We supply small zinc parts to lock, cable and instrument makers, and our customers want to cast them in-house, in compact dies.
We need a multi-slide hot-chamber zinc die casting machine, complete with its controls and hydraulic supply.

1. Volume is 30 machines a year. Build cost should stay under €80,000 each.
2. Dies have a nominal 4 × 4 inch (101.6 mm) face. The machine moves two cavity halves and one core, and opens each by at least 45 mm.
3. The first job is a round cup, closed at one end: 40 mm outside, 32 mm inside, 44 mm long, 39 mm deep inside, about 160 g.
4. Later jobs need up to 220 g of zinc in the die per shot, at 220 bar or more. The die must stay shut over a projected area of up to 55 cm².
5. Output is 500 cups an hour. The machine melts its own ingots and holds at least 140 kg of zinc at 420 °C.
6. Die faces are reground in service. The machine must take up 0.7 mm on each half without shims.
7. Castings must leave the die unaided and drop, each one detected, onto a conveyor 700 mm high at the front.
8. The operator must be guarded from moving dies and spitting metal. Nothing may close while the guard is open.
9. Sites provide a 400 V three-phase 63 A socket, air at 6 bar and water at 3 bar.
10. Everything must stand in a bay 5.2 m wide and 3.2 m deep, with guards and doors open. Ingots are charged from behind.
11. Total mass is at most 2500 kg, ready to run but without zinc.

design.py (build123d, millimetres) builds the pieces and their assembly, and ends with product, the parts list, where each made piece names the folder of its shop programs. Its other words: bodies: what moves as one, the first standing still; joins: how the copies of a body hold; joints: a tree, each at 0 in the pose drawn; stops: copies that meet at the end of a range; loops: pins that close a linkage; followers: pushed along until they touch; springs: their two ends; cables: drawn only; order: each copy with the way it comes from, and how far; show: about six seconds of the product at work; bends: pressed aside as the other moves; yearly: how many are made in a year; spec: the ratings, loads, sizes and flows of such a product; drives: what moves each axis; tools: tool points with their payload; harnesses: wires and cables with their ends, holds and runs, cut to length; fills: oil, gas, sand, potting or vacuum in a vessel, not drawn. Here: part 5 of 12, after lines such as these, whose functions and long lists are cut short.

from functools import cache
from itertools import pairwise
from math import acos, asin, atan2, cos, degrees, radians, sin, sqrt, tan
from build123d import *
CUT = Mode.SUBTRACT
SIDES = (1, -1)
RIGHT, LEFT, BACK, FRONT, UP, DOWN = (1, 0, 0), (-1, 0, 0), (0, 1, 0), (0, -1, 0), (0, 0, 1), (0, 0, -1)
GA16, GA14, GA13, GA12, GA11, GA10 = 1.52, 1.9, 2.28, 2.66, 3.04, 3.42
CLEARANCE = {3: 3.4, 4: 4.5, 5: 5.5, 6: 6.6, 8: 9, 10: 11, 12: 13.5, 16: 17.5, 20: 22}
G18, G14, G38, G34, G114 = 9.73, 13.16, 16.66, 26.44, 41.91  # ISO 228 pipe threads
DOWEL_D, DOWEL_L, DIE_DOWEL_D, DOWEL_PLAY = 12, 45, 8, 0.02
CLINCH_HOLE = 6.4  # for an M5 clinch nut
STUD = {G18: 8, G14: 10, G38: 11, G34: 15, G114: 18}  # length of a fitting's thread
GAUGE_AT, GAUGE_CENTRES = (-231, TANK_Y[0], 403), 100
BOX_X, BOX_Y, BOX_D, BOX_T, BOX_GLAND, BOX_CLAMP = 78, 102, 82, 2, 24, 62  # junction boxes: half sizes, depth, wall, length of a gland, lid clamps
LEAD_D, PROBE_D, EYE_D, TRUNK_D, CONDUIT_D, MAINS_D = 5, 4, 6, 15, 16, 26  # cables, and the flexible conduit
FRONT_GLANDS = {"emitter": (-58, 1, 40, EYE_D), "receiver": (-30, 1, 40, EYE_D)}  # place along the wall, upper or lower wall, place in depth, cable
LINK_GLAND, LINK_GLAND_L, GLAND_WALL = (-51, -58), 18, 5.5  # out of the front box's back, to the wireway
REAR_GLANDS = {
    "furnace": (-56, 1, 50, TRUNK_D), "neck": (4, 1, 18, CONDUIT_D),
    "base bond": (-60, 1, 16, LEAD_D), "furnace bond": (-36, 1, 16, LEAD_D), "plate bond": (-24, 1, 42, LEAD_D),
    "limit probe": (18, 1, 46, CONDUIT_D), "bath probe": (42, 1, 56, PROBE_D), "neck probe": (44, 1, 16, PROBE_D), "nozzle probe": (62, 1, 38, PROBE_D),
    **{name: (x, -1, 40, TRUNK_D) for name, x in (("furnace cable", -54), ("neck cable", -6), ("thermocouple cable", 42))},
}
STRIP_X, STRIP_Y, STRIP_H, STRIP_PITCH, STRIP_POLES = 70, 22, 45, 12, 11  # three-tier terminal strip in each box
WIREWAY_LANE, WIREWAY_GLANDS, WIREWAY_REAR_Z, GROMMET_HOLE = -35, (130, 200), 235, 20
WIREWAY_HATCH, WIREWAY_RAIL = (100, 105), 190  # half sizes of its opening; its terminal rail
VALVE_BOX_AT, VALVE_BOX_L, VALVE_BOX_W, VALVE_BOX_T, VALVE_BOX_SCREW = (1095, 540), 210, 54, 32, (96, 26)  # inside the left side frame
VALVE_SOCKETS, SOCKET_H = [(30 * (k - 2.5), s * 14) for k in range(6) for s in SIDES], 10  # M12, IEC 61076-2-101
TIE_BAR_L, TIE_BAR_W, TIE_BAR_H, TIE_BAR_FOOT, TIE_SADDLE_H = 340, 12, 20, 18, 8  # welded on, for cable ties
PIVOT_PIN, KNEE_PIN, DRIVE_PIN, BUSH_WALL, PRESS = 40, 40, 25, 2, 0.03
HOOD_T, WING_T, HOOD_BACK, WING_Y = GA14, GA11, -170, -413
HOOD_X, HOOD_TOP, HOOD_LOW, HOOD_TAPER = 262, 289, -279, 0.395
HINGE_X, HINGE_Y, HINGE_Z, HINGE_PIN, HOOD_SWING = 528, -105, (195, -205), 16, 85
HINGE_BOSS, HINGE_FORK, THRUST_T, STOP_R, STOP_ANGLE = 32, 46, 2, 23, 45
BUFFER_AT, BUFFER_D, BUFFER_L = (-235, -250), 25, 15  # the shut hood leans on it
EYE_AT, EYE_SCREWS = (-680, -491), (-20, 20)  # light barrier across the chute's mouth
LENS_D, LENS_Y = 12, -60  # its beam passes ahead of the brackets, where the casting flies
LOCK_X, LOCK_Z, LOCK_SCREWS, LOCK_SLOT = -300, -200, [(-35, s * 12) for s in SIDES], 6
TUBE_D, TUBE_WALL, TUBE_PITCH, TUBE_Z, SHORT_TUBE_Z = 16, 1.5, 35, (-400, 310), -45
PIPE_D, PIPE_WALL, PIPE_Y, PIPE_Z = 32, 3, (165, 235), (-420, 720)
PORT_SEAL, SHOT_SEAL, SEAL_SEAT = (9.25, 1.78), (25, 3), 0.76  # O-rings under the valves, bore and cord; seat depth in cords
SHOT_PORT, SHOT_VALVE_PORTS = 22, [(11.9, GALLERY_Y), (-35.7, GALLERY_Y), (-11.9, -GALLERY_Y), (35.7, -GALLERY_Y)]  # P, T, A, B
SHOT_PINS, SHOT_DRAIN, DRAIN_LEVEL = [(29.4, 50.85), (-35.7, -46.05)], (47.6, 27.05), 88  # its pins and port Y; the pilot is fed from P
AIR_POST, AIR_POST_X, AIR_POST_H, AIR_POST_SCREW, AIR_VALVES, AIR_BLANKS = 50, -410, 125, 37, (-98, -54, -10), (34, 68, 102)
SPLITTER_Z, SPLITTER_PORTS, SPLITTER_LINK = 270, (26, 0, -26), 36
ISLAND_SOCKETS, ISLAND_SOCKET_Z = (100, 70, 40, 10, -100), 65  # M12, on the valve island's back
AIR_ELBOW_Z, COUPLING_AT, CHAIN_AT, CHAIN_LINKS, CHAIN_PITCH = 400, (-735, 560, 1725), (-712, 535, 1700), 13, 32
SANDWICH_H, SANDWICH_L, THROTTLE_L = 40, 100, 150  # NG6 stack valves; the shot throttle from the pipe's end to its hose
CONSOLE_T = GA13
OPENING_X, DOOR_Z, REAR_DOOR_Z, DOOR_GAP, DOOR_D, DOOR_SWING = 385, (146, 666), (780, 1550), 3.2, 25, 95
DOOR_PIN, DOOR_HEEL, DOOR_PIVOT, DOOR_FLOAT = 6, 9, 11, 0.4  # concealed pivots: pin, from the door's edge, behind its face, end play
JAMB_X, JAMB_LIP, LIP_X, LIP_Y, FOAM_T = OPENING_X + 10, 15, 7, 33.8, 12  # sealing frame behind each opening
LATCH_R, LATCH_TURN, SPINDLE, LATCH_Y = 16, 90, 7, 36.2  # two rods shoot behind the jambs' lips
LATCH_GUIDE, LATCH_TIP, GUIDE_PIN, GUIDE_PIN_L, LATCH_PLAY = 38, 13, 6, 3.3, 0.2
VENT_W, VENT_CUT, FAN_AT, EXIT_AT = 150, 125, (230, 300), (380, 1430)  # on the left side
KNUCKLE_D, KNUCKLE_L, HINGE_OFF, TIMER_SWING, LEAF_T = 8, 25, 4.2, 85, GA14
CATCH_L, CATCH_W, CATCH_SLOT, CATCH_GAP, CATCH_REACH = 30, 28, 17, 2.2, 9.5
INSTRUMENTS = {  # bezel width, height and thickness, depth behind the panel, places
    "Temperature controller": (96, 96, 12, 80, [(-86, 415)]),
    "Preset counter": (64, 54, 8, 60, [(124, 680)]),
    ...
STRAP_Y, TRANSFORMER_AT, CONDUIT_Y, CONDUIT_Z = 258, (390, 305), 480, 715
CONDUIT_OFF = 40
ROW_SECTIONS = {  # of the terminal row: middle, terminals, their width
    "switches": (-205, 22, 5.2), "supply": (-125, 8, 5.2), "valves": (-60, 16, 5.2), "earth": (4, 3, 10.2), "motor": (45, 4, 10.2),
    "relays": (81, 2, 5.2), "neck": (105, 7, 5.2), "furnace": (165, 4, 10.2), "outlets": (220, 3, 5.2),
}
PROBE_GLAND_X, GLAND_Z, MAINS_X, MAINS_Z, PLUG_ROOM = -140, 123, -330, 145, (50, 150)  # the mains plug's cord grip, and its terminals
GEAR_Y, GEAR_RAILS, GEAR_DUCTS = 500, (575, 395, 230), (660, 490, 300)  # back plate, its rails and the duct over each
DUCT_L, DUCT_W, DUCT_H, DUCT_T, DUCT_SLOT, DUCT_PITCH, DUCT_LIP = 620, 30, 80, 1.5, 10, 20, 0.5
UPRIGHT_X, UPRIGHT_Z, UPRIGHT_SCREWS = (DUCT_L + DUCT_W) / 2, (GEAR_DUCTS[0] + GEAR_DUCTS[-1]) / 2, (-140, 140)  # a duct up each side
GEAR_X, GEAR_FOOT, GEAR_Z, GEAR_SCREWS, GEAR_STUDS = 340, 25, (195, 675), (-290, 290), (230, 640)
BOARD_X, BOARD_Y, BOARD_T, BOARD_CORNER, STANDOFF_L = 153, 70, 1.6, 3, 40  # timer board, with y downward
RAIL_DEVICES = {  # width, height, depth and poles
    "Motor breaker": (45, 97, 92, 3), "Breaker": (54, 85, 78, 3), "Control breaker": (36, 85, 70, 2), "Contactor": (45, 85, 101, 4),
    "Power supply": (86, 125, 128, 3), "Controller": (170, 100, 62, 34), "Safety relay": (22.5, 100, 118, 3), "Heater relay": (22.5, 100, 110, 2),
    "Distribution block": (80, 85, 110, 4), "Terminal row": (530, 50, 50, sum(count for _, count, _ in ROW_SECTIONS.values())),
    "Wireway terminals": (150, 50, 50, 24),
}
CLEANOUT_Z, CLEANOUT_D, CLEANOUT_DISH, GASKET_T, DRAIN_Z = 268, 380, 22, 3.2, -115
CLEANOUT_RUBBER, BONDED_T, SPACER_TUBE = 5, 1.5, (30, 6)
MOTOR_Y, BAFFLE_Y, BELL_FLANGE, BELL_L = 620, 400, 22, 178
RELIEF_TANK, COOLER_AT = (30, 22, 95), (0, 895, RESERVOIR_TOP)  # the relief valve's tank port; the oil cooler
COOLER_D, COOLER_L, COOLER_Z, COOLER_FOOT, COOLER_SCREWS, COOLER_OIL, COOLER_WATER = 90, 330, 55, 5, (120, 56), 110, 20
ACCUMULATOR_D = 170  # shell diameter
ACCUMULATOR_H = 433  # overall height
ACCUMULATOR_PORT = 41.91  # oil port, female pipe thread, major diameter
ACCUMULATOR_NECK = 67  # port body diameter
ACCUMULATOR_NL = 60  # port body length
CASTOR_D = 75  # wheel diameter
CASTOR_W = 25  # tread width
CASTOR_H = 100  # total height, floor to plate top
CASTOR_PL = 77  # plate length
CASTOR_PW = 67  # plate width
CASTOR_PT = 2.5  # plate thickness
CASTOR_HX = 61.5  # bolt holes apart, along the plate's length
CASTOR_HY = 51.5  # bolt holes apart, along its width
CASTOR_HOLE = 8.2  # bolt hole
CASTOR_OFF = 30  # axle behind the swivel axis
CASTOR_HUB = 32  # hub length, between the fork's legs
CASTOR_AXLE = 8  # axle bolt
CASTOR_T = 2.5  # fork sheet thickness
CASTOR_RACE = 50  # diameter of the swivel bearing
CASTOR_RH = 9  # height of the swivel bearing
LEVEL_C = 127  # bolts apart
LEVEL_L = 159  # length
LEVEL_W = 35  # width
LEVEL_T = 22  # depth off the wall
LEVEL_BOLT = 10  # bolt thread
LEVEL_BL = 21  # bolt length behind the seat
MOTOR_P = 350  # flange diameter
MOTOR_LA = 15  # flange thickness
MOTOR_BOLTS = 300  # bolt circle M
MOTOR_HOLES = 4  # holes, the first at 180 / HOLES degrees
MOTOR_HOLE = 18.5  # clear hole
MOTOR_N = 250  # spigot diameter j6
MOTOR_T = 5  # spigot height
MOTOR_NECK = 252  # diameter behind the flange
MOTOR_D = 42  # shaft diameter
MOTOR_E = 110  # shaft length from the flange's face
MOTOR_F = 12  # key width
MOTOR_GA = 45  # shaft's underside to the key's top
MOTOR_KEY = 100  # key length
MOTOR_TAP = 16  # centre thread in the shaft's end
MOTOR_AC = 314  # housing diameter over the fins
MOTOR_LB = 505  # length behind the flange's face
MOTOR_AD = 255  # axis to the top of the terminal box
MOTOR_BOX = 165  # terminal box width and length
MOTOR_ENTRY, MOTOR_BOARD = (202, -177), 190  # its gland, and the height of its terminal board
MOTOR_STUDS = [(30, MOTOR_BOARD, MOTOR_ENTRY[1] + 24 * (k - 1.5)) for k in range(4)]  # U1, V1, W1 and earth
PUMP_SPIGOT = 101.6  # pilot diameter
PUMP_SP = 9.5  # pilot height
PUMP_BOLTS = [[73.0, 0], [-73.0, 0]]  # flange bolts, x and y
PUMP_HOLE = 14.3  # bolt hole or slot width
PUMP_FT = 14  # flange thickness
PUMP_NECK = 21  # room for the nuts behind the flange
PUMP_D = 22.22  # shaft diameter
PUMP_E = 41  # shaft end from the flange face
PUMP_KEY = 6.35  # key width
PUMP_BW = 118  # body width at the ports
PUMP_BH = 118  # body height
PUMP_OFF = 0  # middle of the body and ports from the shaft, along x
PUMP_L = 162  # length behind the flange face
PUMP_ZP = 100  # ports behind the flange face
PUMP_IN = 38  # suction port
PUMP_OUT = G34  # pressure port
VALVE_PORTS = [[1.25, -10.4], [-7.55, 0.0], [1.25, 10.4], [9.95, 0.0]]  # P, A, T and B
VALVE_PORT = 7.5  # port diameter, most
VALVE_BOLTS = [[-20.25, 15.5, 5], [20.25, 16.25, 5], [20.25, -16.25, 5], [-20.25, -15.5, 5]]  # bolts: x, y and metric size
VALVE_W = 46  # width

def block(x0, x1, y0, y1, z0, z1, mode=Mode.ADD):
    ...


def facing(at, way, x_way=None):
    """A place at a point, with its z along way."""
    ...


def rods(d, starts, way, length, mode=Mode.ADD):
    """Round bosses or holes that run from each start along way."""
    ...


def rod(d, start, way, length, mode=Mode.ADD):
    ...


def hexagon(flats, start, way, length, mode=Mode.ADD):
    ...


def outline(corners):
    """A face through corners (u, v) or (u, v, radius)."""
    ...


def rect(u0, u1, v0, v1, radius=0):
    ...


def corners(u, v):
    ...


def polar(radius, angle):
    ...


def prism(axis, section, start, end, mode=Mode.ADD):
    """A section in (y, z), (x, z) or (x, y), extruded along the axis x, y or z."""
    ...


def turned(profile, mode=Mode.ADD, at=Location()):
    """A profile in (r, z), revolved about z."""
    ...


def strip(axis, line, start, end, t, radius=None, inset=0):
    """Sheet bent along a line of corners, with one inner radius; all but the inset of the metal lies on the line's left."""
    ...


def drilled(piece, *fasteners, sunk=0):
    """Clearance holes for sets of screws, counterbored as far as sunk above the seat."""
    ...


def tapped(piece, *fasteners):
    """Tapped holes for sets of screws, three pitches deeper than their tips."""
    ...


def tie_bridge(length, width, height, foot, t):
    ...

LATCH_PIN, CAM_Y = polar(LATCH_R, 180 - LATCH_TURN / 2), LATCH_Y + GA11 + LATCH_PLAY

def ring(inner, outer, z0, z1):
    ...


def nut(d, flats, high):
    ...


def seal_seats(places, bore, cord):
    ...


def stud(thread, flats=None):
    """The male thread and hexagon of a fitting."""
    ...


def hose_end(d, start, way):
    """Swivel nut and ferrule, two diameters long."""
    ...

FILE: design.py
def make_breather():
    with BuildPart() as cap:
        rod(G34, (0, 0, 0), DOWN, STUD[G34])
        turned([(0, 0), (42, 0), (42, 6), (26, 6), (26, 30), (40, 30), (40, 76, 12), (0, 80)])
        rods(12, [(*polar(43, 30 * k), 48) for k in range(12)], UP, 35, CUT)  # grip flutes
        rods(8, [(*polar(35.5, 60 * k), 6) for k in range(6)], UP, 3)  # heads of the flange's screws
    return cap.part


def box_outline(more, radius):
    return rect(-BOX_X - more, BOX_X + more, -BOX_Y - more, BOX_Y + more, radius)


def wired_box(glands):
    prism("z", box_outline(0, 6), 0, BOX_D)
    prism("z", box_outline(-BOX_T, 4), BOX_T, BOX_D, CUT)
    block(-STRIP_X, STRIP_X, -STRIP_Y, STRIP_Y, BOX_T, STRIP_H)
    with Locations((0, 0, STRIP_H)), GridLocations(STRIP_PITCH, STRIP_Y, STRIP_POLES, 2):
        Hole(3, 6)
    for x, side, z, d in glands.values():
        rod(d + 2 * GLAND_WALL, (x, side * BOX_Y, z), (0, side, 0), BOX_GLAND)
        rod(d, (x, side * (BOX_Y - BOX_T), z), (0, side, 0), BOX_GLAND + BOX_T, CUT)


def make_junction_box():
    with BuildPart() as box:
        wired_box(FRONT_GLANDS)
        rod(LEAD_D + 2 * GLAND_WALL, (*LINK_GLAND, 0), DOWN, LINK_GLAND_L)
        rod(LEAD_D, (*LINK_GLAND, BOX_T), DOWN, LINK_GLAND_L + BOX_T, CUT)
        drilled("Junction box", "Junction box screw")
    return box.part

def make_terminal_box():
    with BuildPart() as box:
        wired_box(REAR_GLANDS)
        drilled("Terminal box", "Terminal box screw")
    return box.part


def make_junction_lid():
    with BuildPart() as lid:
        prism("z", box_outline(4, 7), BOX_D - 10, BOX_D + 8)
        fillet(lid.edges().group_by(Axis.Z)[-1], 4)
        prism("z", box_outline(0.2, 6), BOX_D - 10, BOX_D, CUT)
        prism("z", box_outline(-3, 4), BOX_D, BOX_D + 6, CUT)
        for s in SIDES:  # screw clamps
            block(BOX_X + 1, BOX_X + 10, s * BOX_CLAMP - 11, s * BOX_CLAMP + 11, 48, 76)
            rod(9, (BOX_X + 10, s * BOX_CLAMP, 60), RIGHT, 4)
            block(BOX_X + 12.5, BOX_X + 14, s * BOX_CLAMP - 0.6, s * BOX_CLAMP + 0.6, 55, 65, CUT)
    return lid.part


def make_photo_eye():
    with BuildPart() as eye:
        prism("y", rect(-23, 23, -25, 25, 4), -70, 80)
        rod(LENS_D, (-23, LENS_Y, 0), RIGHT, 2, CUT)
        for s in SIDES:
            rods(5, [(s * 23, y, 0) for y in EYE_SCREWS], (-s, 0, 0), 12, CUT)
            heads = [(s * 23, 5 + y, z) for y, z in corners(66, 16)]  # each side cover has four sunk screws and a seam
            rods(7, heads, (-s, 0, 0), 2, CUT)
            rods(5.5, [(s * 22.5, y, z) for _, y, z in heads], (-s, 0, 0), 2)
            for up in SIDES:
                block(s * 17.5, s * 18.5, -70, 80, up * 24, up * 25, CUT)
    return eye.part


def make_eye_cap():
    with BuildPart() as cap:
        prism("y", rect(-22, 22, -24, 20, 4), -88, -70)
        rod(5, (0, -88, -2), BACK, 2, CUT)  # gain screw
    return cap.part


def make_interlock():
    with BuildPart() as switch:
        block(-15.5, 15.5, 0, 96, -15.5, 15.5)
        block(-15.5, 15.5, 20, 96, -60, -15.5)  # the solenoid that frees the tongue
        block(-4, 6, 0, 24, -9, 9, CUT)
        drilled("Interlock", "Interlock screw")
    return switch.part


def make_interlock_tongue():
    rim = -HOOD_X - HOOD_T - LOCK_X
    with BuildPart() as tongue:
        strip("z", [(rim, -75), (rim, -25), (1.5, -25), (1.5, 20)], -8, 8, 3)
        drilled("Interlock tongue", "Tongue rivet")
    return tongue.part


def dowel(d, length):
    with BuildPart() as pin:
        rod(d, (0, 0, 0), UP, length)
        chamfer(pin.edges().filter_by(GeomType.CIRCLE), d / 10)
    return pin.part


def make_hinge_bush():
    with BuildPart() as flanged:
        add(ring(HINGE_PIN + 0.04, HINGE_PIN + 2 * BUSH_WALL, 0, 12))
        add(ring(HINGE_PIN + 0.04, 28, -THRUST_T, 0))
    return flanged.part


def make_hood_buffer():
    with BuildPart() as buffer:
        turned([(0, -18), (3, -18), (3, 0), (BUFFER_D / 2, 0), (BUFFER_D / 2, BUFFER_L, 2), (0, BUFFER_L)])
    return buffer.part


def make_tie_saddle():
    return tie_bridge(40, 10, TIE_SADDLE_H, 10, GA16)


def make_plate_dowel():
    return dowel(DOWEL_D, DOWEL_L)


def make_die_dowel():
    return dowel(8, 24)


def make_grommet():
    r = GROMMET_HOLE / 2
    with BuildPart() as grommet:
        turned([(8, -2), (r + 2, -2, 1), (r + 2, 0), (r, 0), (r, GA13), (r + 2, GA13), (r + 2, GA13 + 2, 1), (8, GA13 + 2)])
    return grommet.part


def make_shot_valve():
    with BuildPart() as valve:
        block(-95, 95, -58, 58, 0, 42)
        block(-125, 125, -35, 35, 10, 105)
        block(-33, 33, -23, 23, 105, 151)  # pilot valve
        rod(45, (33, 0, 128), RIGHT, 74)
        block(55, 85, -15, 15, 148, 186)
        rods(22, SHOT_VALVE_PORTS, UP, 9, CUT)
        rod(7, SHOT_DRAIN, UP, 9, CUT)
        seal_seats(SHOT_VALVE_PORTS, *SHOT_SEAL)
        seal_seats([SHOT_DRAIN], *PORT_SEAL)
        rods(6, SHOT_PINS, DOWN, 6)
        drilled("Shot valve", "Shot valve screw")
    return valve.part


def sandwich():
    """The body of a stack valve, with an ISO 4401-03 face above and below."""
    block(-SANDWICH_L / 2, SANDWICH_L / 2, -VALVE_W / 2, VALVE_W / 2, 0, SANDWICH_H)
    rods(VALVE_PORT, [tuple(at) for at in VALVE_PORTS], UP, SANDWICH_H, CUT)
    rods(CLEARANCE[5], [(x, y) for x, y, _ in VALVE_BOLTS], UP, SANDWICH_H, CUT)
    seal_seats([tuple(at) for at in VALVE_PORTS], *PORT_SEAL)


def needle(s):
    """A throttle cartridge with its screw and lock nut, in one end of a stack valve."""
    end_face = (s * SANDWICH_L / 2, 0, SANDWICH_H / 2)
    hexagon(22, end_face, (s, 0, 0), 8)
    hexagon(13, end_face, (s, 0, 0), 14)
    rod(8, end_face, (s, 0, 0), 26)


def make_speed_control():
    with BuildPart() as valve:
        sandwich()
        for s in SIDES:
            needle(s)
    return valve.part


def make_load_check():
    """Holds the top slide up when the pressure is off, and meters its way down."""
    with BuildPart() as valve:
        sandwich()
        needle(1)
        hexagon(24, (-SANDWICH_L / 2, 0, SANDWICH_H / 2), LEFT, 8)
    return valve.part


def make_shot_throttle():
    """Meters the oil that leaves the shot cylinder's rod end; the pipe ends at z = 0."""
    d, body = PIPE_D, THROTTLE_L - 2 * PIPE_D
    with BuildPart() as valve:
        hexagon(1.5 * d, (0, 0, -d), UP, 0.9 * d)
        rod(1.25 * d, (0, 0, -d), UP, d + 6)
        prism("z", rect(-24, 24, -24, 24, 3), 6, body)
        turned([(0, 24), (13, 24), (13, 48), (24, 48, 3), (24, 78, 5), (0, 78)], at=facing((0, 0, 46), RIGHT))
        hose_end(d, (0, 0, body), UP)
        rod(d, (0, 0, 0), DOWN, d, CUT)
        rod(0.75 * d, (0, 0, 0), UP, THROTTLE_L, CUT)
    return valve.part


def make_pressure_switch():
    with BuildPart() as switch:  # an in-line block on the end of a tube
        hexagon(24, (0, 0, -TUBE_D), UP, 30)
        prism("z", rect(-17, 22, -22, 16, 3), 14, 95)
        rod(20, (22, -3, 45), RIGHT, 8)
        rod(12, (30, -3, 45), RIGHT, 10)
        hose_end(TUBE_D, (0, 0, 95), UP)
        rod(TUBE_D, (0, 0, 0), DOWN, TUBE_D, CUT)
        rod(12, (0, 0, 0), UP, 130, CUT)
    return switch.part


def make_pressure_switch_plug():
    with BuildPart() as plug:
        turned([(0, 11), (6, 11), (6, 0), (17, 0), (17, 34, 4), (10, 38), (10, 52), (0, 52)])
    return plug.part


def make_air_valve_island():
    with BuildPart() as island:
        block(-146, 142, -30, 30, 0, 24)
        block(-122, 122, -22, 30, 24, 102)
        block(122, 142, -30, 30, 24, 104)
        for x in AIR_VALVES:
            block(x - 20, x + 20, -85, -22, 30, 92)
        for x in AIR_BLANKS:
            block(x - 16, x + 16, -30, -22, 44, 98)
            rods(8, [(x, -30, z) for z in (54, 88)], FRONT, 6)
        rods(14, [(142, 0, z) for z in (40, 80)], LEFT, 12, CUT)
        rods(12, [(x, 30, ISLAND_SOCKET_Z) for x in ISLAND_SOCKETS], BACK, SOCKET_H)
        tapped("Air valve island", "Island screw")
    return island.part


def make_air_valve_coil():
    with BuildPart() as coil:
        prism("y", rect(-18, 18, -28, 28, 5), -50, 0)
        rod(16, (0, -50, -8), FRONT, 10)
        rod(12, (0, -50, 18), FRONT, 18)
    return coil.part


def make_air_switch():
    with BuildPart() as switch:  # x points up
        stud(G14)
        rod(14, (0, 0, 0), UP, 50)
        prism("z", rect(-32, 32, -20, 20, 4), 45, 108)
        rod(22, (32, 0, 78), RIGHT, 30)
    return switch.part


def make_air_elbow():
    with BuildPart() as fitting:  # x points up
        stud(G34)
        rod(34, (0, 0, 8), UP, 70)
        rod(42, (-48, 0, 72), RIGHT, 92)
        rod(36, (-28, 0, 76), (1, 0, 1.2), 95)
        hexagon(42, (2, 0, 112), (1, 0, 1.2), 18)
    return fitting.part


def make_sensor_box():
    with BuildPart() as box:  # x points up
        prism("z", rect(-55, 55, -16, 16, 4), 0, 26)
        rods(12, [(x, 0, 26) for x in SPLITTER_PORTS], UP, SOCKET_H)
        rod(12, (SPLITTER_LINK, 16, 13), BACK, SOCKET_H)
        drilled("Sensor box", "Sensor box screw")
    return box.part


def make_valve_box():
    with BuildPart() as box:
        prism("z", rect(-VALVE_BOX_L / 2, VALVE_BOX_L / 2, -VALVE_BOX_W / 2, VALVE_BOX_W / 2, 4), 0, VALVE_BOX_T)
        rods(12, [(*at, VALVE_BOX_T) for at in VALVE_SOCKETS], UP, SOCKET_H)
        rod(23, (VALVE_BOX_L / 2, 0, VALVE_BOX_T / 2), RIGHT, SOCKET_H)
        drilled("Valve box", "Valve box screw", sunk=VALVE_BOX_T)
    return box.part


def make_sight_gauge():
    half = GAUGE_CENTRES / 2
    with BuildPart() as gauge:
        prism("z", rect(-12, 12, -half, half + 12, 5), 0, 16)
        rod(42, (0, -half, 0), UP, 22)  # thermometer
        rod(34, (0, -half, 22), DOWN, 2, CUT)
        prism("z", rect(-5, 5, 26 - half, half + 2, 4), 13, 16, CUT)
        rods(10, [(0, s * half, 0) for s in SIDES], DOWN, 16)
    return gauge.part


def make_hose_chain():
    with BuildPart() as link:
        with BuildSketch(Plane.XZ):
            SlotOverall(CHAIN_PITCH + 9, 19, rotation=90)
            SlotOverall(CHAIN_PITCH - 1, 9, rotation=90, mode=CUT)
        extrude(amount=2.5, both=True)
        fillet([edge for face in link.faces().filter_by(Axis.Y) for edge in face.edges()], 2)
    with BuildPart() as chain:
        with Locations(*[Pos(0, 0, -CHAIN_PITCH * k) * Rot(0, 0, 90 * k) for k in range(CHAIN_LINKS)]):
            add(link.part)
    return chain.part


def make_quick_coupling():
    with BuildPart() as coupling:
        turned([(0, 0), (19, 0), (19, 35), (15, 38), (15, 48), (23, 50), (23, 85), (19, 88), (19, 112), (25, 122), (25, 130), (16, 130), (16, 100), (0, 100)])
    return coupling.part


def make_hinge_leaf():
    """The fixed half of a stop hinge; the wall lies at y = HINGE_OFF."""
    with BuildPart() as leaf:
        rod(KNUCKLE_D, (0, 0, 0), DOWN, KNUCKLE_L)
        block(-16, 0, HINGE_OFF - LEAF_T, HINGE_OFF, -KNUCKLE_L, 0)
        drilled("Hinge leaf", "Leaf rivet")
        revolve(Plane.XZ * outline(rect(0, KNUCKLE_D / 2, 0, 4)), Axis.Z, 60)
        rod(4, (0, 0, 0), UP, KNUCKLE_L + 1)
        rod(7, (0, 0, KNUCKLE_L + 0.1), UP, 1.5)
    return leaf.part


def make_hinge_wing():
    with BuildPart() as wing:
        rod(KNUCKLE_D, (0, 0, 0), UP, KNUCKLE_L)
        block(0, 16, HINGE_OFF - LEAF_T, HINGE_OFF, 5, KNUCKLE_L)
        revolve(Plane.XZ * outline(rect(0, KNUCKLE_D, 0, 4.2)), Axis.Z, 60 + TIMER_SWING, mode=CUT)
        rod(4.1, (0, 0, 0), UP, KNUCKLE_L, CUT)
    return wing.part


def make_door_pin():
    with BuildPart() as pin:
        turned([(0, -16), (DOOR_PIN / 2 - 1, -16), (DOOR_PIN / 2, -14), (DOOR_PIN / 2, 0), (5, 0), (5, 2), (0, 2)])
    return pin.part


def make_door_washer():
    return ring(DOOR_PIN + 0.4, 12, 0, DOOR_GAP)


def make_clinch_nut():
    with BuildPart() as part:  # M5
        turned([(2.5, -0.9), (CLINCH_HOLE / 2, -0.9), (CLINCH_HOLE / 2, 0), (4.35, 0), (4.35, 2), (2.5, 2)])
    return part.part


def clinch_stud(d, length):
    """Its head lies flush in the far face of the sheet."""
    with BuildPart() as part:
        rod(d, (0, 0, 0), UP, length)
        chamfer(part.edges().sort_by(Axis.Z)[-1], d / 10)
    return part.part


def make_clinch_stud():
    return clinch_stud(6, 15)


def make_board_stud():
    return clinch_stud(4, 12)


def make_stud_nut():
    return nut(6, 10, 5.2)


def make_handle_boss():
    with BuildPart() as boss:
        turned([(5, -12), (11, -12), (11, 0), (17, 0), (15, 10, 3), (5, 10)])
    return boss.part


def make_handle_lever():
    with BuildPart() as lever:
        turned([(0, -CAM_Y), (4.95, -CAM_Y), (4.95, -14), (7, -14), (7, -12), (4.95, -12), (4.95, 10), (11, 10), (11, 40, 6), (0, 40)])
        prism("z", rect(*[s * SPINDLE / 2 for s in SIDES] * 2, 0.5), -CAM_Y - GA11 + LATCH_PLAY, -CAM_Y)
        turned([(0, -22), (8, -22, 5), (9, 20), (6.5, 88, 5), (0, 88)], at=facing((0, 0, 30), (*polar(1, -27), 0)))
        tapped("Handle lever", "Tongue screw")
    return lever.part


def make_latch_washer():
    return ring(4.3, 9, 0, 0.8)


def make_catch_bush():
    with BuildPart() as part:
        turned([(2.05, -10), (6, -10), (6, 0), (7.5, 0), (7.5, 2), (2.05, 2)])
    return part.part


def make_catch_wing():
    seat = CATCH_GAP + GA14 + 0.1
    with BuildPart() as wing:
        turned([(0, -12), (3.5, -12), (3.5, -10), (2, -10), (2, 2), (2.6, 2), (2.6, seat), (0, seat)])
        prism("y", [(-2, seat), (CATCH_REACH, seat), (CATCH_REACH, seat + 10, 4), (-2, seat + 10, 4)], -2, 2)
    return wing.part


def door_seal(opening):
    x, z = OPENING_X - 1, (opening[1] - opening[0]) / 2 - 1
    with BuildPart() as seal:
        block(-x, x, LIP_Y - FOAM_T, LIP_Y, -z, z)
        block(FOAM_T - x, x - FOAM_T, 0, LIP_Y, FOAM_T - z, z - FOAM_T, CUT)
    return seal.part


def make_front_seal():
    return door_seal(DOOR_Z)


def make_rear_seal():
    return door_seal(REAR_DOOR_Z)


def make_meeting_seal():
    half = (DOOR_Z[1] - DOOR_Z[0]) / 2 - JAMB_LIP - 2
    with BuildPart() as seal:
        block(LIP_X - 8, LIP_X, LIP_Y - FOAM_T, LIP_Y, -half, half)
    return seal.part


def vent(depth):
    """A louvred grille over a filter mat, which snaps into the wall."""
    half = VENT_CUT / 2 - 0.3
    prism("z", rect(-VENT_W / 2, VENT_W / 2, -VENT_W / 2, VENT_W / 2, 6), 0, 6)
    block(-half, half, -half, half, -depth, 0)
    rod(VENT_CUT - 9, (0, 0, 0), DOWN, depth, CUT)
    with GridLocations(1, 10, 1, 11):
        Box(VENT_CUT - 9, 6, 12, mode=CUT)
    for s in SIDES:
        prism("y", [(s * half, -CONSOLE_T), (s * (half + 0.8), -CONSOLE_T), (s * half, -CONSOLE_T - 6)], -15, 15)


def make_filter_fan():
    with BuildPart() as fan:
        vent(62)
        rod(48, (0, 0, -26), DOWN, 36)
        with Locations((0, 0, -60.5)), GridLocations(9, 1, 13, 1):  # finger guard
            Box(2, VENT_CUT - 4, 3)
        with Locations((0, 0, -42)), PolarLocations(37, 7):
            Box(36, 24, 1.5, rotation=(40, 0, 0))
    return fan.part


def make_exit_filter():
    with BuildPart() as grille:
        vent(22)
    return grille.part


def make_panel_nut():
    return nut(22, 27, 5)


def make_small_nut():
    return nut(12, 15, 3)


def legend_plate():
    prism("z", rect(-16, 16, -17, 27, 2), 0, 1.5)


def operator(cap):
    """A 22 mm operator with its legend plate and bezel."""
    rod(22, (0, 0, 0), DOWN, 16)
    legend_plate()
    turned([(0, 0), (15, 0), (15, 11, 2), (0, 11)])
    turned([(0, 11), *cap])


@cache
def push_button():
    with BuildPart() as button:
        operator([(12, 11), (12, 21, 3), (0, 21)])
    return button.part


def make_red_button():
    return push_button()


def make_blue_button():
    return push_button()


def make_green_button():
    return push_button()


def make_stop_button():
    with BuildPart() as button:
        operator([(10, 11), (10, 20), (20, 22), (20, 33, 6), (0, 35)])
    return button.part


def make_selector():
    with BuildPart() as switch:
        operator([(11, 11), (11, 15), (0, 15)])
        prism("z", rect(-3.5, 3.5, -14, 14, 3), 11, 28)
    return switch.part


def make_lever_switch():
    with BuildPart() as switch:
        turned([(0, -16), (11, -16), (11, 0), (16, 0), (15, 10, 3), (11, 11), (11, 15), (0, 15)])
        legend_plate()
        prism("z", rect(-3.5, 3.5, -16, 10, 3), 11, 28)
    return switch.part


def make_isolator_handle():
    with BuildPart() as handle:
        rod(22, (0, 0, 0), DOWN, 16)
        prism("z", rect(-33, 33, -33, 33, 5), 0, 8)
        rod(48, (0, 0, 8), UP, 10)
        prism("z", rect(-7, 7, -30, 30, 5), 18, 36)
    return handle.part


def switch_block(width, height, depth):
    with BuildPart() as contacts:
        rod(29, (0, 0, 0), UP, 15)
        block(-width / 2, width / 2, -height / 2, height / 2, 15, depth)
        rod(22, (0, 0, 0), UP, 15, CUT)
    return contacts.part


def make_contact_block():
    return switch_block(30, 40, 45)


def make_isolator():
    return switch_block(70, 80, 85)


def make_fuse_holder():
    with BuildPart() as holder:
        turned([(0, -35), (6, -35), (6, 0), (9, 0), (8, 14, 2), (0, 14)])
    return holder.part


def make_toggle_switch():
    with BuildPart() as switch:
        turned([(0, -22), (6, -22), (6, 0), (9, 0), (9, 3), (5, 3), (5, 7), (0, 7)])
        rod(4.5, (0, 0, 5), (0, 1, 4), 15)
    return switch.part


def instrument(name, keys=True):
    width, height, bezel, depth, _ = INSTRUMENTS[name]
    x, y = width / 2 - 2.2, height / 2 - 2.2
    with BuildPart() as case:
        prism("z", rect(-width / 2, width / 2, -height / 2, height / 2, 2), 0, bezel)
        block(-x, x, -y, y, -depth, 0)
        if keys:
            block(-0.75 * x, 0.75 * x, 0, 0.7 * y, bezel - 1, bezel, CUT)  # display
            with Locations((0, -0.55 * y, bezel)), GridLocations(0.5 * x, 1, 3, 1):
                Box(0.35 * x, 0.3 * y, 2)
        for s in SIDES:  # panel clips
            prism("y", [(s * x, -CONSOLE_T), (s * (x + 0.8), -CONSOLE_T), (s * x, -CONSOLE_T - 6)], -y / 2, y / 2)
    return case.part


def make_temperature_controller():
    return instrument("Temperature controller")


def make_preset_counter():
    return instrument("Preset counter")


def make_shot_counter():
    with BuildPart() as counter:
        add(instrument("Shot counter", keys=False))
        prism("z", rect(-62, 62, -18, 18, 2), 12, 14, CUT)  # sunk face
        block(-48, 14, -7, 7, 10, 12, CUT)  # window
        rods(4, [(s * 67.5, 0, 14) for s in SIDES], UP, 1)  # the bezel's screws
        rod(24, (42, 0, 10), UP, 12)  # reset lock, with its keyway
        block(41, 43, -5, 5, 17, 22, CUT)
    return counter.part


def make_hour_meter():
    return instrument("Hour meter")


def make_timer_display():
    return instrument("Timer display")


def make_thumbwheel():
    return instrument("Thumbwheel")


def make_wide_thumbwheel():
    return instrument("Wide thumbwheel")


def make_board_standoff():
    return nut(4, 7, STANDOFF_L)


def make_socket():
    with BuildPart() as socket:
        turned([(0, -14), (11, -14), (11, 0), (17, 0), (17, 4), (12, 4), (12, 14), (15, 14), (15, 30), (9, 34), (9, 44), (0, 44)])
    return socket.part


def gland(d, flats, bore):
    with BuildPart() as part:
        rod(d, (0, 0, 0), DOWN, 12)
        hexagon(flats, (0, 0, 0), UP, 18)
        rod(flats - 3, (0, 0, 18), UP, 8)
        rod(bore, (0, 0, -12), UP, 40, CUT)
    return part.part


def make_cable_gland():
    return gland(22, 27, 16)


def make_mains_gland():
    return gland(40, 46, 27)


def make_mains_nut():
    return nut(40, 46, 5)


def make_outlet():
    with BuildPart() as outlet:
        turned([(0, -14), (11, -14), (11, GA11), (23, GA11), (23, 8, 1), (0, 8)])
        rods(5, [(*polar(12, 120 * k), 8) for k in range(3)], DOWN, 4, CUT)
    return outlet.part


def make_mains_plug():
    with BuildPart() as plug:  # IEC 60309, 63 A
        turned([(0, 0), (22, 0), (26, 50), (42, 80), (42, 170), (55, 170), (55, 195), (35, 195), (35, 250), (31, 250), (31, 200), (0, 200)])
        grip, room = PLUG_ROOM
        turned([(0, 0), (MAINS_D / 2, 0), (MAINS_D / 2, grip), (36, 85), (36, room), (0, room)], CUT)
    return plug.part


def make_multipole_plug():
    with BuildPart() as plug:
        rod(22, (0, 0, 0), DOWN, 14)
        prism("z", rect(-22, 22, -62, 62, 5), 0, 8)
        prism("z", rect(-18, 18, -52, 52, 6), 8, 34)
    return plug.part


def make_transformer():
    with BuildPart() as case:  # x runs toward the console's back, y up
        prism("x", [(-105, 0), (-105, 70), (-65, 100, 5), (105, 100, 5), (105, 0)], -120, 120)
        block(-100, 100, -125, 125, 0, 3)
        block(-121, 121, -64, -61, 0, 101)  # seam of the wiring cover
        rod(36, (-120, -80, 35), LEFT, 25)
        rod(34, (CONDUIT_Y - TRANSFORMER_AT[0], 105, CONDUIT_OFF), FRONT, 15, CUT)
        drilled("Transformer", "Transformer screw")
    return case.part


def make_conduit_body():
    with BuildPart() as body:
        rod(22, (0, 0, 0), DOWN, 14)
        rod(44, (0, 0, 0), UP, 30)
        prism("x", rect(-110, 28, CONDUIT_OFF - 26, CONDUIT_OFF + 30, 16), -26, 26)
        prism("z", rect(-24, 24, -94, 12, 8), CONDUIT_OFF + 30, CONDUIT_OFF + 34)  # cover, with its two screws
        rods(7, [(0, y, CONDUIT_OFF + 34) for y in (-86, 4)], UP, 2)
        rod(44, (0, -100, CONDUIT_OFF), FRONT, 40)
        foot = TRANSFORMER_AT[1] + 90 - CONDUIT_Z
        rod(33.9, (0, foot, CONDUIT_OFF), BACK, -140 - foot)
        prism("x", rect(-107, 25, CONDUIT_OFF - 23, CONDUIT_OFF + 27, 13), -23, 23, CUT)
        rod(28, (0, foot, CONDUIT_OFF), BACK, -95 - foot, CUT)
        rod(16, (0, 0, -14), UP, CONDUIT_OFF, CUT)
    return body.part


def din_rail(length, screws):
    with BuildPart() as rail:  # EN 60715, 35 x 7.5
        half = [(13.5, 0), (13.5, 6.5), (17.5, 6.5), (17.5, 7.5), (12.5, 7.5), (12.5, 1)]
        prism("x", half + [(-y, z) for y, z in half[::-1]], -length / 2, length / 2)
        rods(CLEARANCE[5], [(x, 0, 0) for x in screws], UP, 1, CUT)
    return rail.part


def make_din_rail():
    return din_rail(620, GEAR_SCREWS)


def slotted_duct(length, screws):
    block(-length / 2, length / 2, -DUCT_W / 2, DUCT_W / 2, 0, DUCT_H)
    wall = DUCT_W / 2 - DUCT_T
    block(-length / 2, length / 2, -wall, wall, 1, DUCT_H - DUCT_T, CUT)
    block(-length / 2, length / 2, DUCT_LIP - wall, wall - DUCT_LIP, 1, DUCT_H, CUT)
    with Locations((0, 0, DUCT_H / 2 + 12)), GridLocations(DUCT_PITCH, 1, length // DUCT_PITCH, 1):
        Box(DUCT_SLOT, DUCT_W, DUCT_H, mode=CUT)
    rods(CLEARANCE[5], [(x, 0, 0) for x in screws], UP, 1, CUT)


def make_wire_duct():
    with BuildPart() as duct:
        slotted_duct(DUCT_L, GEAR_SCREWS)
    return duct.part


def make_upright_duct():
    with BuildPart() as duct:  # x points up
        slotted_duct(GEAR_DUCTS[0] - GEAR_DUCTS[-1] + DUCT_W, UPRIGHT_SCREWS)
        with Locations(*[(z - UPRIGHT_Z, 0, DUCT_H / 2 + 12) for z in GEAR_DUCTS]):  # fingers broken out where the ducts meet
            Box(DUCT_W, DUCT_W, DUCT_H, mode=CUT)
    return duct.part


def make_duct_cover():
    neck = DUCT_W / 2 - DUCT_T - DUCT_LIP
    with BuildPart() as cover:
        half = [(DUCT_W / 2, DUCT_T), (DUCT_W / 2, 0), (neck, 0), (neck, -DUCT_T), (neck + DUCT_LIP, -DUCT_T), (neck - DUCT_LIP, -4), (neck - 1, -4), (neck - 1, 0)]
        prism("x", half + [(-y, z) for y, z in half[::-1]], -DUCT_L / 4, DUCT_L / 4)
    return cover.part


def pole_places(name):
    width, _, _, count = RAIL_DEVICES[name]
    sections = ROW_SECTIONS.values() if name == "Terminal row" else [(0, count, width / count)]
    return [middle + pitch * (k - (count - 1) / 2) for middle, count, pitch in sections for k in range(count)]


def rail_device(name):
    width, height, depth, _ = RAIL_DEVICES[name]
    with BuildPart() as device:
        block(-width / 2, width / 2, -height / 2, height / 2, 4.5, 0.7 * depth)
        block(-width / 2, width / 2, -0.27 * height, 0.27 * height, 4.5, depth)
        block(-width, width, -17, 17, 4.5, 6.5, CUT)
        block(-width, width, -17.55, 17.55, 6.5, 7.5, CUT)
        rods(4, [(x, s * 0.39 * height, 0.7 * depth) for x in pole_places(name) for s in SIDES], DOWN, 6, CUT)
    return device.part


def make_motor_breaker():
    return rail_device("Motor breaker")


def make_control_breaker():
    return rail_device("Control breaker")


def make_breaker():
    return rail_device("Breaker")


def make_contactor():
    return rail_device("Contactor")


def make_power_supply():
    return rail_device("Power supply")


def make_controller():
    return rail_device("Controller")


def make_safety_relay():
    return rail_device("Safety relay")


def make_heater_relay():
    return rail_device("Heater relay")


def make_terminal_row():
    return rail_device("Terminal row")


def make_distribution_block():
    return rail_device("Distribution block")


def make_wireway_terminals():
    row, rail = rail_device("Wireway terminals"), din_rail(WIREWAY_RAIL, [s * (WIREWAY_RAIL / 2 - 10) for s in SIDES])
    with BuildPart() as terminals:
        add([row, rail])
    return terminals.part


def make_cleanout_gasket():
    return ring(CLEANOUT_D - 50, CLEANOUT_D, (GASKET_T - CLEANOUT_RUBBER) / 2, (GASKET_T + CLEANOUT_RUBBER) / 2)


def make_handhole_seal():
    return ring(10.7, 16, 0, BONDED_T)


def make_cleanout_seal():
    return ring(16.7, 24, 0, BONDED_T)


def make_bell_housing():
    with BuildPart() as bell:  # IEC 160 B5 to SAE B
        turned([(125, 0), (210, 0), (210, BELL_FLANGE), (132, BELL_FLANGE), (95, BELL_L), (50.8, BELL_L), (50.8, BELL_L - 20), (85, BELL_L - 20), (118, 8),
                (125, 8)])
        tapped("Bell housing", "Motor bolt", "Pump screw")
        drilled("Bell housing", "Bell housing screw")
    return bell.part


def make_pump_coupling():
    with BuildPart() as coupling:
        rod(95, (0, 0, 55), UP, 100)
        rod(60, (0, 0, 155), UP, 10)
        rod(MOTOR_D - PRESS, (0, 0, 55), UP, 57, CUT)
        block(-MOTOR_F / 2, MOTOR_F / 2, 0, 24.3, 55, 112, CUT)
        rod(PUMP_D - PRESS, (0, 0, 165), DOWN, 32, CUT)
        block(-PUMP_KEY / 2, PUMP_KEY / 2, 0, 14.2, 133, 165, CUT)
    return coupling.part


def make_suction_strainer():
    with BuildPart() as strainer:  # x points down
        rod(PUMP_IN, (0, 0, -15), UP, 75)
        rod(PUMP_IN - 2, (0, 0, 34), RIGHT, 110)
        rod(76, (100, 0, 34), RIGHT, 140)
    return strainer.part


def make_oil_cooler():
    x, y = COOLER_SCREWS
    with BuildPart() as cooler:
        rod(COOLER_D, (-COOLER_L / 2, 0, COOLER_Z), RIGHT, COOLER_L)
        for s in SIDES:
            rod(COOLER_D + 10, (s * COOLER_L / 2, 0, COOLER_Z), (-s, 0, 0), 25)  # water boxes
            block(s * x - 15, s * x + 15, -y - 10, y + 10, 0, COOLER_FOOT)
            block(s * x - 15, s * x + 15, -25, 25, 0, COOLER_Z)
            rod(36, (s * COOLER_OIL, 0, COOLER_Z), UP, COOLER_Z)
            hose_end(G34, (s * COOLER_OIL, 0, 2 * COOLER_Z), UP)
            hose_end(G38, (COOLER_L / 2, s * COOLER_WATER, COOLER_Z), RIGHT)
        drilled("Oil cooler", "Cooler screw")
    return cooler.part

def make_relief_valve():
    with BuildPart() as valve:
        stud(G34)
        prism("z", rect(-45, 45, -40, 40, 4), 8, 95)
        rod(30, (0, 40, 55), BACK, 60)
        hose_end(G34, RELIEF_TANK, UP)
        rod(G34, (45, 0, 55), LEFT, 19, CUT)
        rod(G14, (-20, 0, 95), DOWN, 13, CUT)
    return valve.part


def make_pressure_gauge():
    with BuildPart() as gauge:
        stud(G14, 14)
        rod(12, (0, 0, 0), UP, 25)
        rod(63, (0, 14, 52), FRONT, 28)
    return gauge.part


def make_accumulator_shell():
    low = (Align.CENTER, Align.CENTER, Align.MIN)
    with BuildPart() as shell:
        with Locations((0, 0, ACCUMULATOR_NL - 8)):
            Cylinder(ACCUMULATOR_D / 2, ACCUMULATOR_H - ACCUMULATOR_NL - 42, align=low)
        fillet(shell.edges(), ACCUMULATOR_D * 0.36)
        Cylinder(ACCUMULATOR_NECK / 2, ACCUMULATOR_NL + 10, align=low)
        with Locations((0, 0, ACCUMULATOR_H - 60)):
            Cylinder(18, 60, align=low)  # gas valve under its cap
        Cylinder(ACCUMULATOR_PORT / 2, 24, align=low, mode=Mode.SUBTRACT)
    return shell.part


def make_castor_plate():
    with BuildPart() as plate:
        with Locations((0, 0, -CASTOR_PT / 2)):
            Box(CASTOR_PL, CASTOR_PW, CASTOR_PT)
        fillet(plate.edges().filter_by(Axis.Z), 2.5 * CASTOR_PT)
        with GridLocations(CASTOR_HX, CASTOR_HY, 2, 2):
            Hole(CASTOR_HOLE / 2)
        with Locations((0, 0, -CASTOR_PT)):  # upper ball race
            Cone(0.36 * CASTOR_RACE, 0.46 * CASTOR_RACE, 0.45 * CASTOR_RH, rotation=(180, 0, 0), align=(Align.CENTER, Align.CENTER, Align.MIN))
        floor = CASTOR_PT + CASTOR_RH + CASTOR_T
        rod(CASTOR_AXLE + 2, (0, 0, 0), DOWN, floor + 0.2)  # king pin, riveted under the fork
        with Locations((0, 0, -floor - 0.2)):
            Cone(0.8 * CASTOR_AXLE + 1, 0.6 * CASTOR_AXLE, 0.3 * CASTOR_AXLE, rotation=(180, 0, 0), align=(Align.CENTER, Align.CENTER, Align.MIN))
        Cylinder(0.8 * CASTOR_AXLE, CASTOR_PT, mode=Mode.SUBTRACT)  # the pin's head lies sunk in the plate
    return plate.part


def make_castor_fork():
    top, axle = -CASTOR_PT - CASTOR_RH, CASTOR_D / 2 - CASTOR_H
    with BuildPart() as fork:
        with BuildSketch(Plane.YZ):  # bent sheet: a crown and two legs
            with Locations((0, top - CASTOR_H)):
                RectangleRounded(CASTOR_HUB + 2 * CASTOR_T, 2 * CASTOR_H, 2.5 * CASTOR_T)
                RectangleRounded(CASTOR_HUB, 2 * CASTOR_H - 2 * CASTOR_T, 1.5 * CASTOR_T, mode=Mode.SUBTRACT)
        extrude(amount=2 * CASTOR_D, both=True)
        with BuildSketch(Plane.XZ):  # outline from the side
            with Locations((-CASTOR_OFF, axle)):
                Circle(1.3 * CASTOR_AXLE)
            with Locations((0, top - CASTOR_RH / 2)):
                Rectangle(CASTOR_RACE, CASTOR_RH)
            with Locations((-CASTOR_OFF - 0.2 * CASTOR_D, axle + 0.49 * CASTOR_D + 6)):
                Circle(5)
            make_hull()
        extrude(amount=CASTOR_D, both=True, mode=Mode.INTERSECT)
        with Locations((-CASTOR_RACE / 2 - CASTOR_D, 0, top)):  # the crown is open above the pedal
            Box(2 * CASTOR_D, CASTOR_HUB, 6 * CASTOR_T, mode=Mode.SUBTRACT)
        with Locations((0, 0, top)):  # lower ball race
            Cone(CASTOR_RACE / 2, 0.46 * CASTOR_RACE, 0.5 * CASTOR_RH, align=(Align.CENTER, Align.CENTER, Align.MIN))
        with Locations((0, 0, top)):
            Cylinder(CASTOR_AXLE / 2 + 1.1, 3 * CASTOR_RH, mode=Mode.SUBTRACT)
        with Locations(Location((-CASTOR_OFF, 0, axle), (90, 0, 0))):
            Cylinder(CASTOR_AXLE / 2, CASTOR_HUB + 2 * CASTOR_T + 1.6 * CASTOR_AXLE)
        for side in (-1, 1):  # bolt head and nut
            with BuildSketch(Plane((-CASTOR_OFF, side * (CASTOR_HUB / 2 + CASTOR_T), axle), (1, 0, 0), (0, side, 0))):
                RegularPolygon(0.8 * CASTOR_AXLE, 6, major_radius=False)
            extrude(amount=0.65 * CASTOR_AXLE)
        with Locations(Location((-CASTOR_OFF - 0.2 * CASTOR_D, 0, axle + 0.49 * CASTOR_D + 6), (90, 0, 0))):
            Cylinder(2.5, CASTOR_HUB + 2 * CASTOR_T + 2)  # the pedal's rivet
    return fork.part


def make_castor_wheel():
    with BuildPart() as wheel:
        with Locations(Location((-CASTOR_OFF, 0, CASTOR_D / 2 - CASTOR_H), (90, 0, 0))):
            Cylinder(CASTOR_D / 2, CASTOR_W)
        fillet(wheel.edges().filter_by(GeomType.CIRCLE), 0.16 * CASTOR_W)
        for side in (-1, 1):
            with Locations(Location((-CASTOR_OFF, side * CASTOR_W / 2, CASTOR_D / 2 - CASTOR_H), (90, 0, 0))):
                Cylinder(0.38 * CASTOR_D, 0.06 * CASTOR_W, mode=Mode.SUBTRACT)  # the rim lies in from the tread
                Cylinder(0.33 * CASTOR_D, 0.6 * CASTOR_W, mode=Mode.SUBTRACT)
        with Locations(Location((-CASTOR_OFF, 0, CASTOR_D / 2 - CASTOR_H), (90, 0, 0))):
            Cylinder(0.9 * CASTOR_AXLE + 2, CASTOR_HUB - 0.4)
            Cylinder(CASTOR_AXLE / 2 + 0.1, 2 * CASTOR_HUB, mode=Mode.SUBTRACT)
    return wheel.part


def make_castor_pedal():
    x, z = -CASTOR_OFF - 0.2 * CASTOR_D, 0.99 * CASTOR_D - CASTOR_H + 6  # its rivet in the fork
    tip = -CASTOR_OFF - CASTOR_D / 2 - 22.7
    with BuildPart() as pedal:
        with BuildSketch(Plane.XZ):
            with Locations((x, z)):
                Circle(4)
            with Locations((x - 0.18 * CASTOR_D, z - 2)):
                Circle(1.3)
            make_hull()
        extrude(amount=CASTOR_HUB / 2 - 0.4, both=True)
        with BuildSketch(Plane.XZ):  # tread plate for the foot
            with Locations((x - 0.18 * CASTOR_D, z - 2), (tip, z - 0.1 * CASTOR_D)):
                Circle(1.3)
            make_hull()
        extrude(amount=CASTOR_HUB / 2 - 0.4, both=True)
        with Locations(Location((x, 0, z), (90, 0, 0))):
            Cylinder(2.6, 2 * CASTOR_HUB, mode=Mode.SUBTRACT)
    return pedal.part


def make_level_gauge():
    with BuildPart() as gauge:
        Box(LEVEL_W, LEVEL_L, LEVEL_T - 5, align=(Align.CENTER, Align.CENTER, Align.MIN))
        fillet(gauge.edges().filter_by(Axis.Z), 8)
        with Locations((0, 0, LEVEL_T - 5)):
            Box(LEVEL_W * 0.5, LEVEL_C - 26, 4, mode=Mode.SUBTRACT)  # window
        with Locations((0, LEVEL_C / 2, 0), (0, -LEVEL_C / 2, 0)):
            Cylinder(LEVEL_BOLT / 2, LEVEL_BL, align=(Align.CENTER, Align.CENTER, Align.MAX))
        with BuildSketch(Plane.XY.offset(LEVEL_T - 5)):
            with Locations((0, LEVEL_C / 2), (0, -LEVEL_C / 2)):
                RegularPolygon(LEVEL_BOLT * 0.75, 6, major_radius=False)
        extrude(amount=5)
    return gauge.part


def make_motor_housing():
    front, back = -0.19 * MOTOR_AC - MOTOR_LA, -MOTOR_LB + 0.4 * MOTOR_AC  # the finned part
    with BuildPart() as housing:
        with BuildSketch(Plane.XY.offset(front)):
            Circle(MOTOR_AC * 0.44)
            with PolarLocations(MOTOR_AC * 0.45, 36):
                Rectangle(MOTOR_AC * 0.1, MOTOR_AC * 0.018)
            Circle(MOTOR_AC / 2, mode=Mode.INTERSECT)
        extrude(amount=back - front)
        with Locations((0, 0, front)):
            Cylinder(MOTOR_AC * 0.48, MOTOR_AC * 0.12, align=(Align.CENTER, Align.CENTER, Align.MAX))  # front shield
            Cylinder(MOTOR_NECK / 2, -front, align=(Align.CENTER, Align.CENTER, Align.MIN))
        with Locations((0, 0, -MOTOR_LA / 2)):
            Cylinder(MOTOR_P / 2, MOTOR_LA)
        with Locations((0, 0, MOTOR_T / 2)):
            Cylinder(MOTOR_N / 2, MOTOR_T)
        with PolarLocations(MOTOR_BOLTS / 2, MOTOR_HOLES, 180 / MOTOR_HOLES):
            Cylinder(MOTOR_HOLE / 2, 2 * MOTOR_LA, mode=Mode.SUBTRACT)
        with Locations((0, MOTOR_AD - 1, front - MOTOR_BOX * 0.62)):
            Box(MOTOR_BOX, MOTOR_AD - MOTOR_AC * 0.4, MOTOR_BOX, align=(Align.CENTER, Align.MAX, Align.CENTER))  # terminal box
        with Locations((0, MOTOR_AD - 4, front - MOTOR_BOX * 0.62)):
            Box(MOTOR_BOX + 4, 8, MOTOR_BOX + 4)  # its lid
            with GridLocations(MOTOR_BOX - 10, 0.1, 2, 1):
                with Locations((0, 4, MOTOR_BOX / 2 - 5), (0, 4, 5 - MOTOR_BOX / 2)):
                    Box(6, 2, 6, mode=Mode.SUBTRACT)  # screws, sunk
        room, middle = MOTOR_BOX / 2 - 12, MOTOR_ENTRY[1]
        block(-room, room, MOTOR_BOARD, MOTOR_AD - 8, middle - room, middle + room, CUT)
        rods(6, MOTOR_STUDS, BACK, 12)
        hexagon(TRUNK_D + 2 * GLAND_WALL, (-MOTOR_BOX / 2, *MOTOR_ENTRY), LEFT, BOX_GLAND)
        rod(TRUNK_D, (-room, *MOTOR_ENTRY), LEFT, 2 * BOX_GLAND, CUT)
        Cylinder(MOTOR_D / 2 + 0.1, 3 * MOTOR_LB, mode=Mode.SUBTRACT)
        add(motor_cowl())
    return housing.part


def motor_cowl():
    with BuildPart() as cowl:
        with Locations((0, 0, -MOTOR_LB)):
            Cylinder(MOTOR_AC / 2, MOTOR_AC * 0.4, align=(Align.CENTER, Align.CENTER, Align.MIN))
        fillet(cowl.edges().group_by(Axis.Z)[0], MOTOR_AC * 0.05)
        with Locations((0, 0, 3 - MOTOR_LB)):
            Cylinder(MOTOR_AC * 0.47, MOTOR_AC, align=(Align.CENTER, Align.CENTER, Align.MIN), mode=Mode.SUBTRACT)
        with BuildSketch(Plane.XY.offset(-MOTOR_LB)):
            for k in (0.36, 0.3, 0.24, 0.18, 0.12):
                Circle(MOTOR_AC * (k + 0.018))
                Circle(MOTOR_AC * (k - 0.018), mode=Mode.SUBTRACT)
            with PolarLocations(0, 3):
                Rectangle(MOTOR_AC, MOTOR_AC * 0.04, mode=Mode.SUBTRACT)  # spokes
        extrude(amount=4, mode=Mode.SUBTRACT)  # air grille
    return cowl.part


def make_motor_shaft():
    with BuildPart() as shaft:
        with Locations((0, 0, MOTOR_E)):
            Cylinder(MOTOR_D / 2, MOTOR_E + MOTOR_LB - 0.1 * MOTOR_AC, align=(Align.CENTER, Align.CENTER, Align.MAX))
        chamfer(shaft.edges().group_by(Axis.Z)[-1], MOTOR_D * 0.05)
        with Locations((0, MOTOR_GA - MOTOR_D / 2, MOTOR_E / 2)):
            Box(MOTOR_F, MOTOR_D / 2, MOTOR_KEY, align=(Align.CENTER, Align.MAX, Align.CENTER))  # key
        with Locations((0, 0, MOTOR_E)):
            Cylinder(MOTOR_TAP / 2, 4 * MOTOR_TAP, mode=Mode.SUBTRACT)
        with Locations((0, 0, -MOTOR_LB + 0.2 * MOTOR_AC)):
            Cylinder(MOTOR_AC * 0.1, MOTOR_AC * 0.16)  # fan
            with PolarLocations(MOTOR_AC * 0.22, 7):
                Box(MOTOR_AC * 0.28, 3, MOTOR_AC * 0.16)
    return shaft.part


def make_pump_housing():
    high = (Align.CENTER, Align.CENTER, Align.MAX)
    with BuildPart() as housing:
        with BuildSketch(Plane.XY.offset(-PUMP_FT)):  # flange
            with Locations(*[(x, y) for x, y in PUMP_BOLTS]):
                Circle(PUMP_HOLE * 1.15)
            Circle(PUMP_SPIGOT / 2 + 4)
            make_hull()
        extrude(amount=PUMP_FT)
        Cylinder(PUMP_SPIGOT / 2, PUMP_SP, align=(Align.CENTER, Align.CENTER, Align.MIN))
        Cylinder(PUMP_SPIGOT / 2 - 2, PUMP_FT + PUMP_NECK, align=high)
        with Locations((0, 0, -PUMP_FT - PUMP_NECK)):
            Box(PUMP_BH, PUMP_BW, PUMP_L - PUMP_FT - PUMP_NECK, align=high)
        chamfer(housing.edges().filter_by(Axis.Z).group_by(SortBy.LENGTH)[-1], PUMP_BW * 0.15)
        with Locations(*[(x, y, 0) for x, y in PUMP_BOLTS]):
            Cylinder(PUMP_HOLE / 2, PUMP_FT, align=high, mode=Mode.SUBTRACT)
        for s, d in ((-1, PUMP_IN), (1, PUMP_OUT)):
            with Locations(Location((PUMP_OFF, s * PUMP_BW / 2, -PUMP_ZP), (90, 0, 0))):
                Cylinder(d / 2, PUMP_BW * 0.3, mode=Mode.SUBTRACT)
        with Locations((0, 0, PUMP_SP)):
            Cylinder(PUMP_D / 2 + 0.1, PUMP_SP + PUMP_FT + 10, align=high, mode=Mode.SUBTRACT)
    return housing.part


def make_pump_shaft():
    with BuildPart() as shaft:
        with Locations((0, 0, PUMP_E)):
            Cylinder(PUMP_D / 2, PUMP_E + PUMP_FT + 9.8, align=(Align.CENTER, Align.CENTER, Align.MAX))
        with Locations((0, PUMP_D / 2, (PUMP_E + PUMP_SP + 4) / 2)):
            Box(PUMP_KEY, PUMP_KEY * 0.9, PUMP_E - PUMP_SP - 8)  # key
    return shaft.part
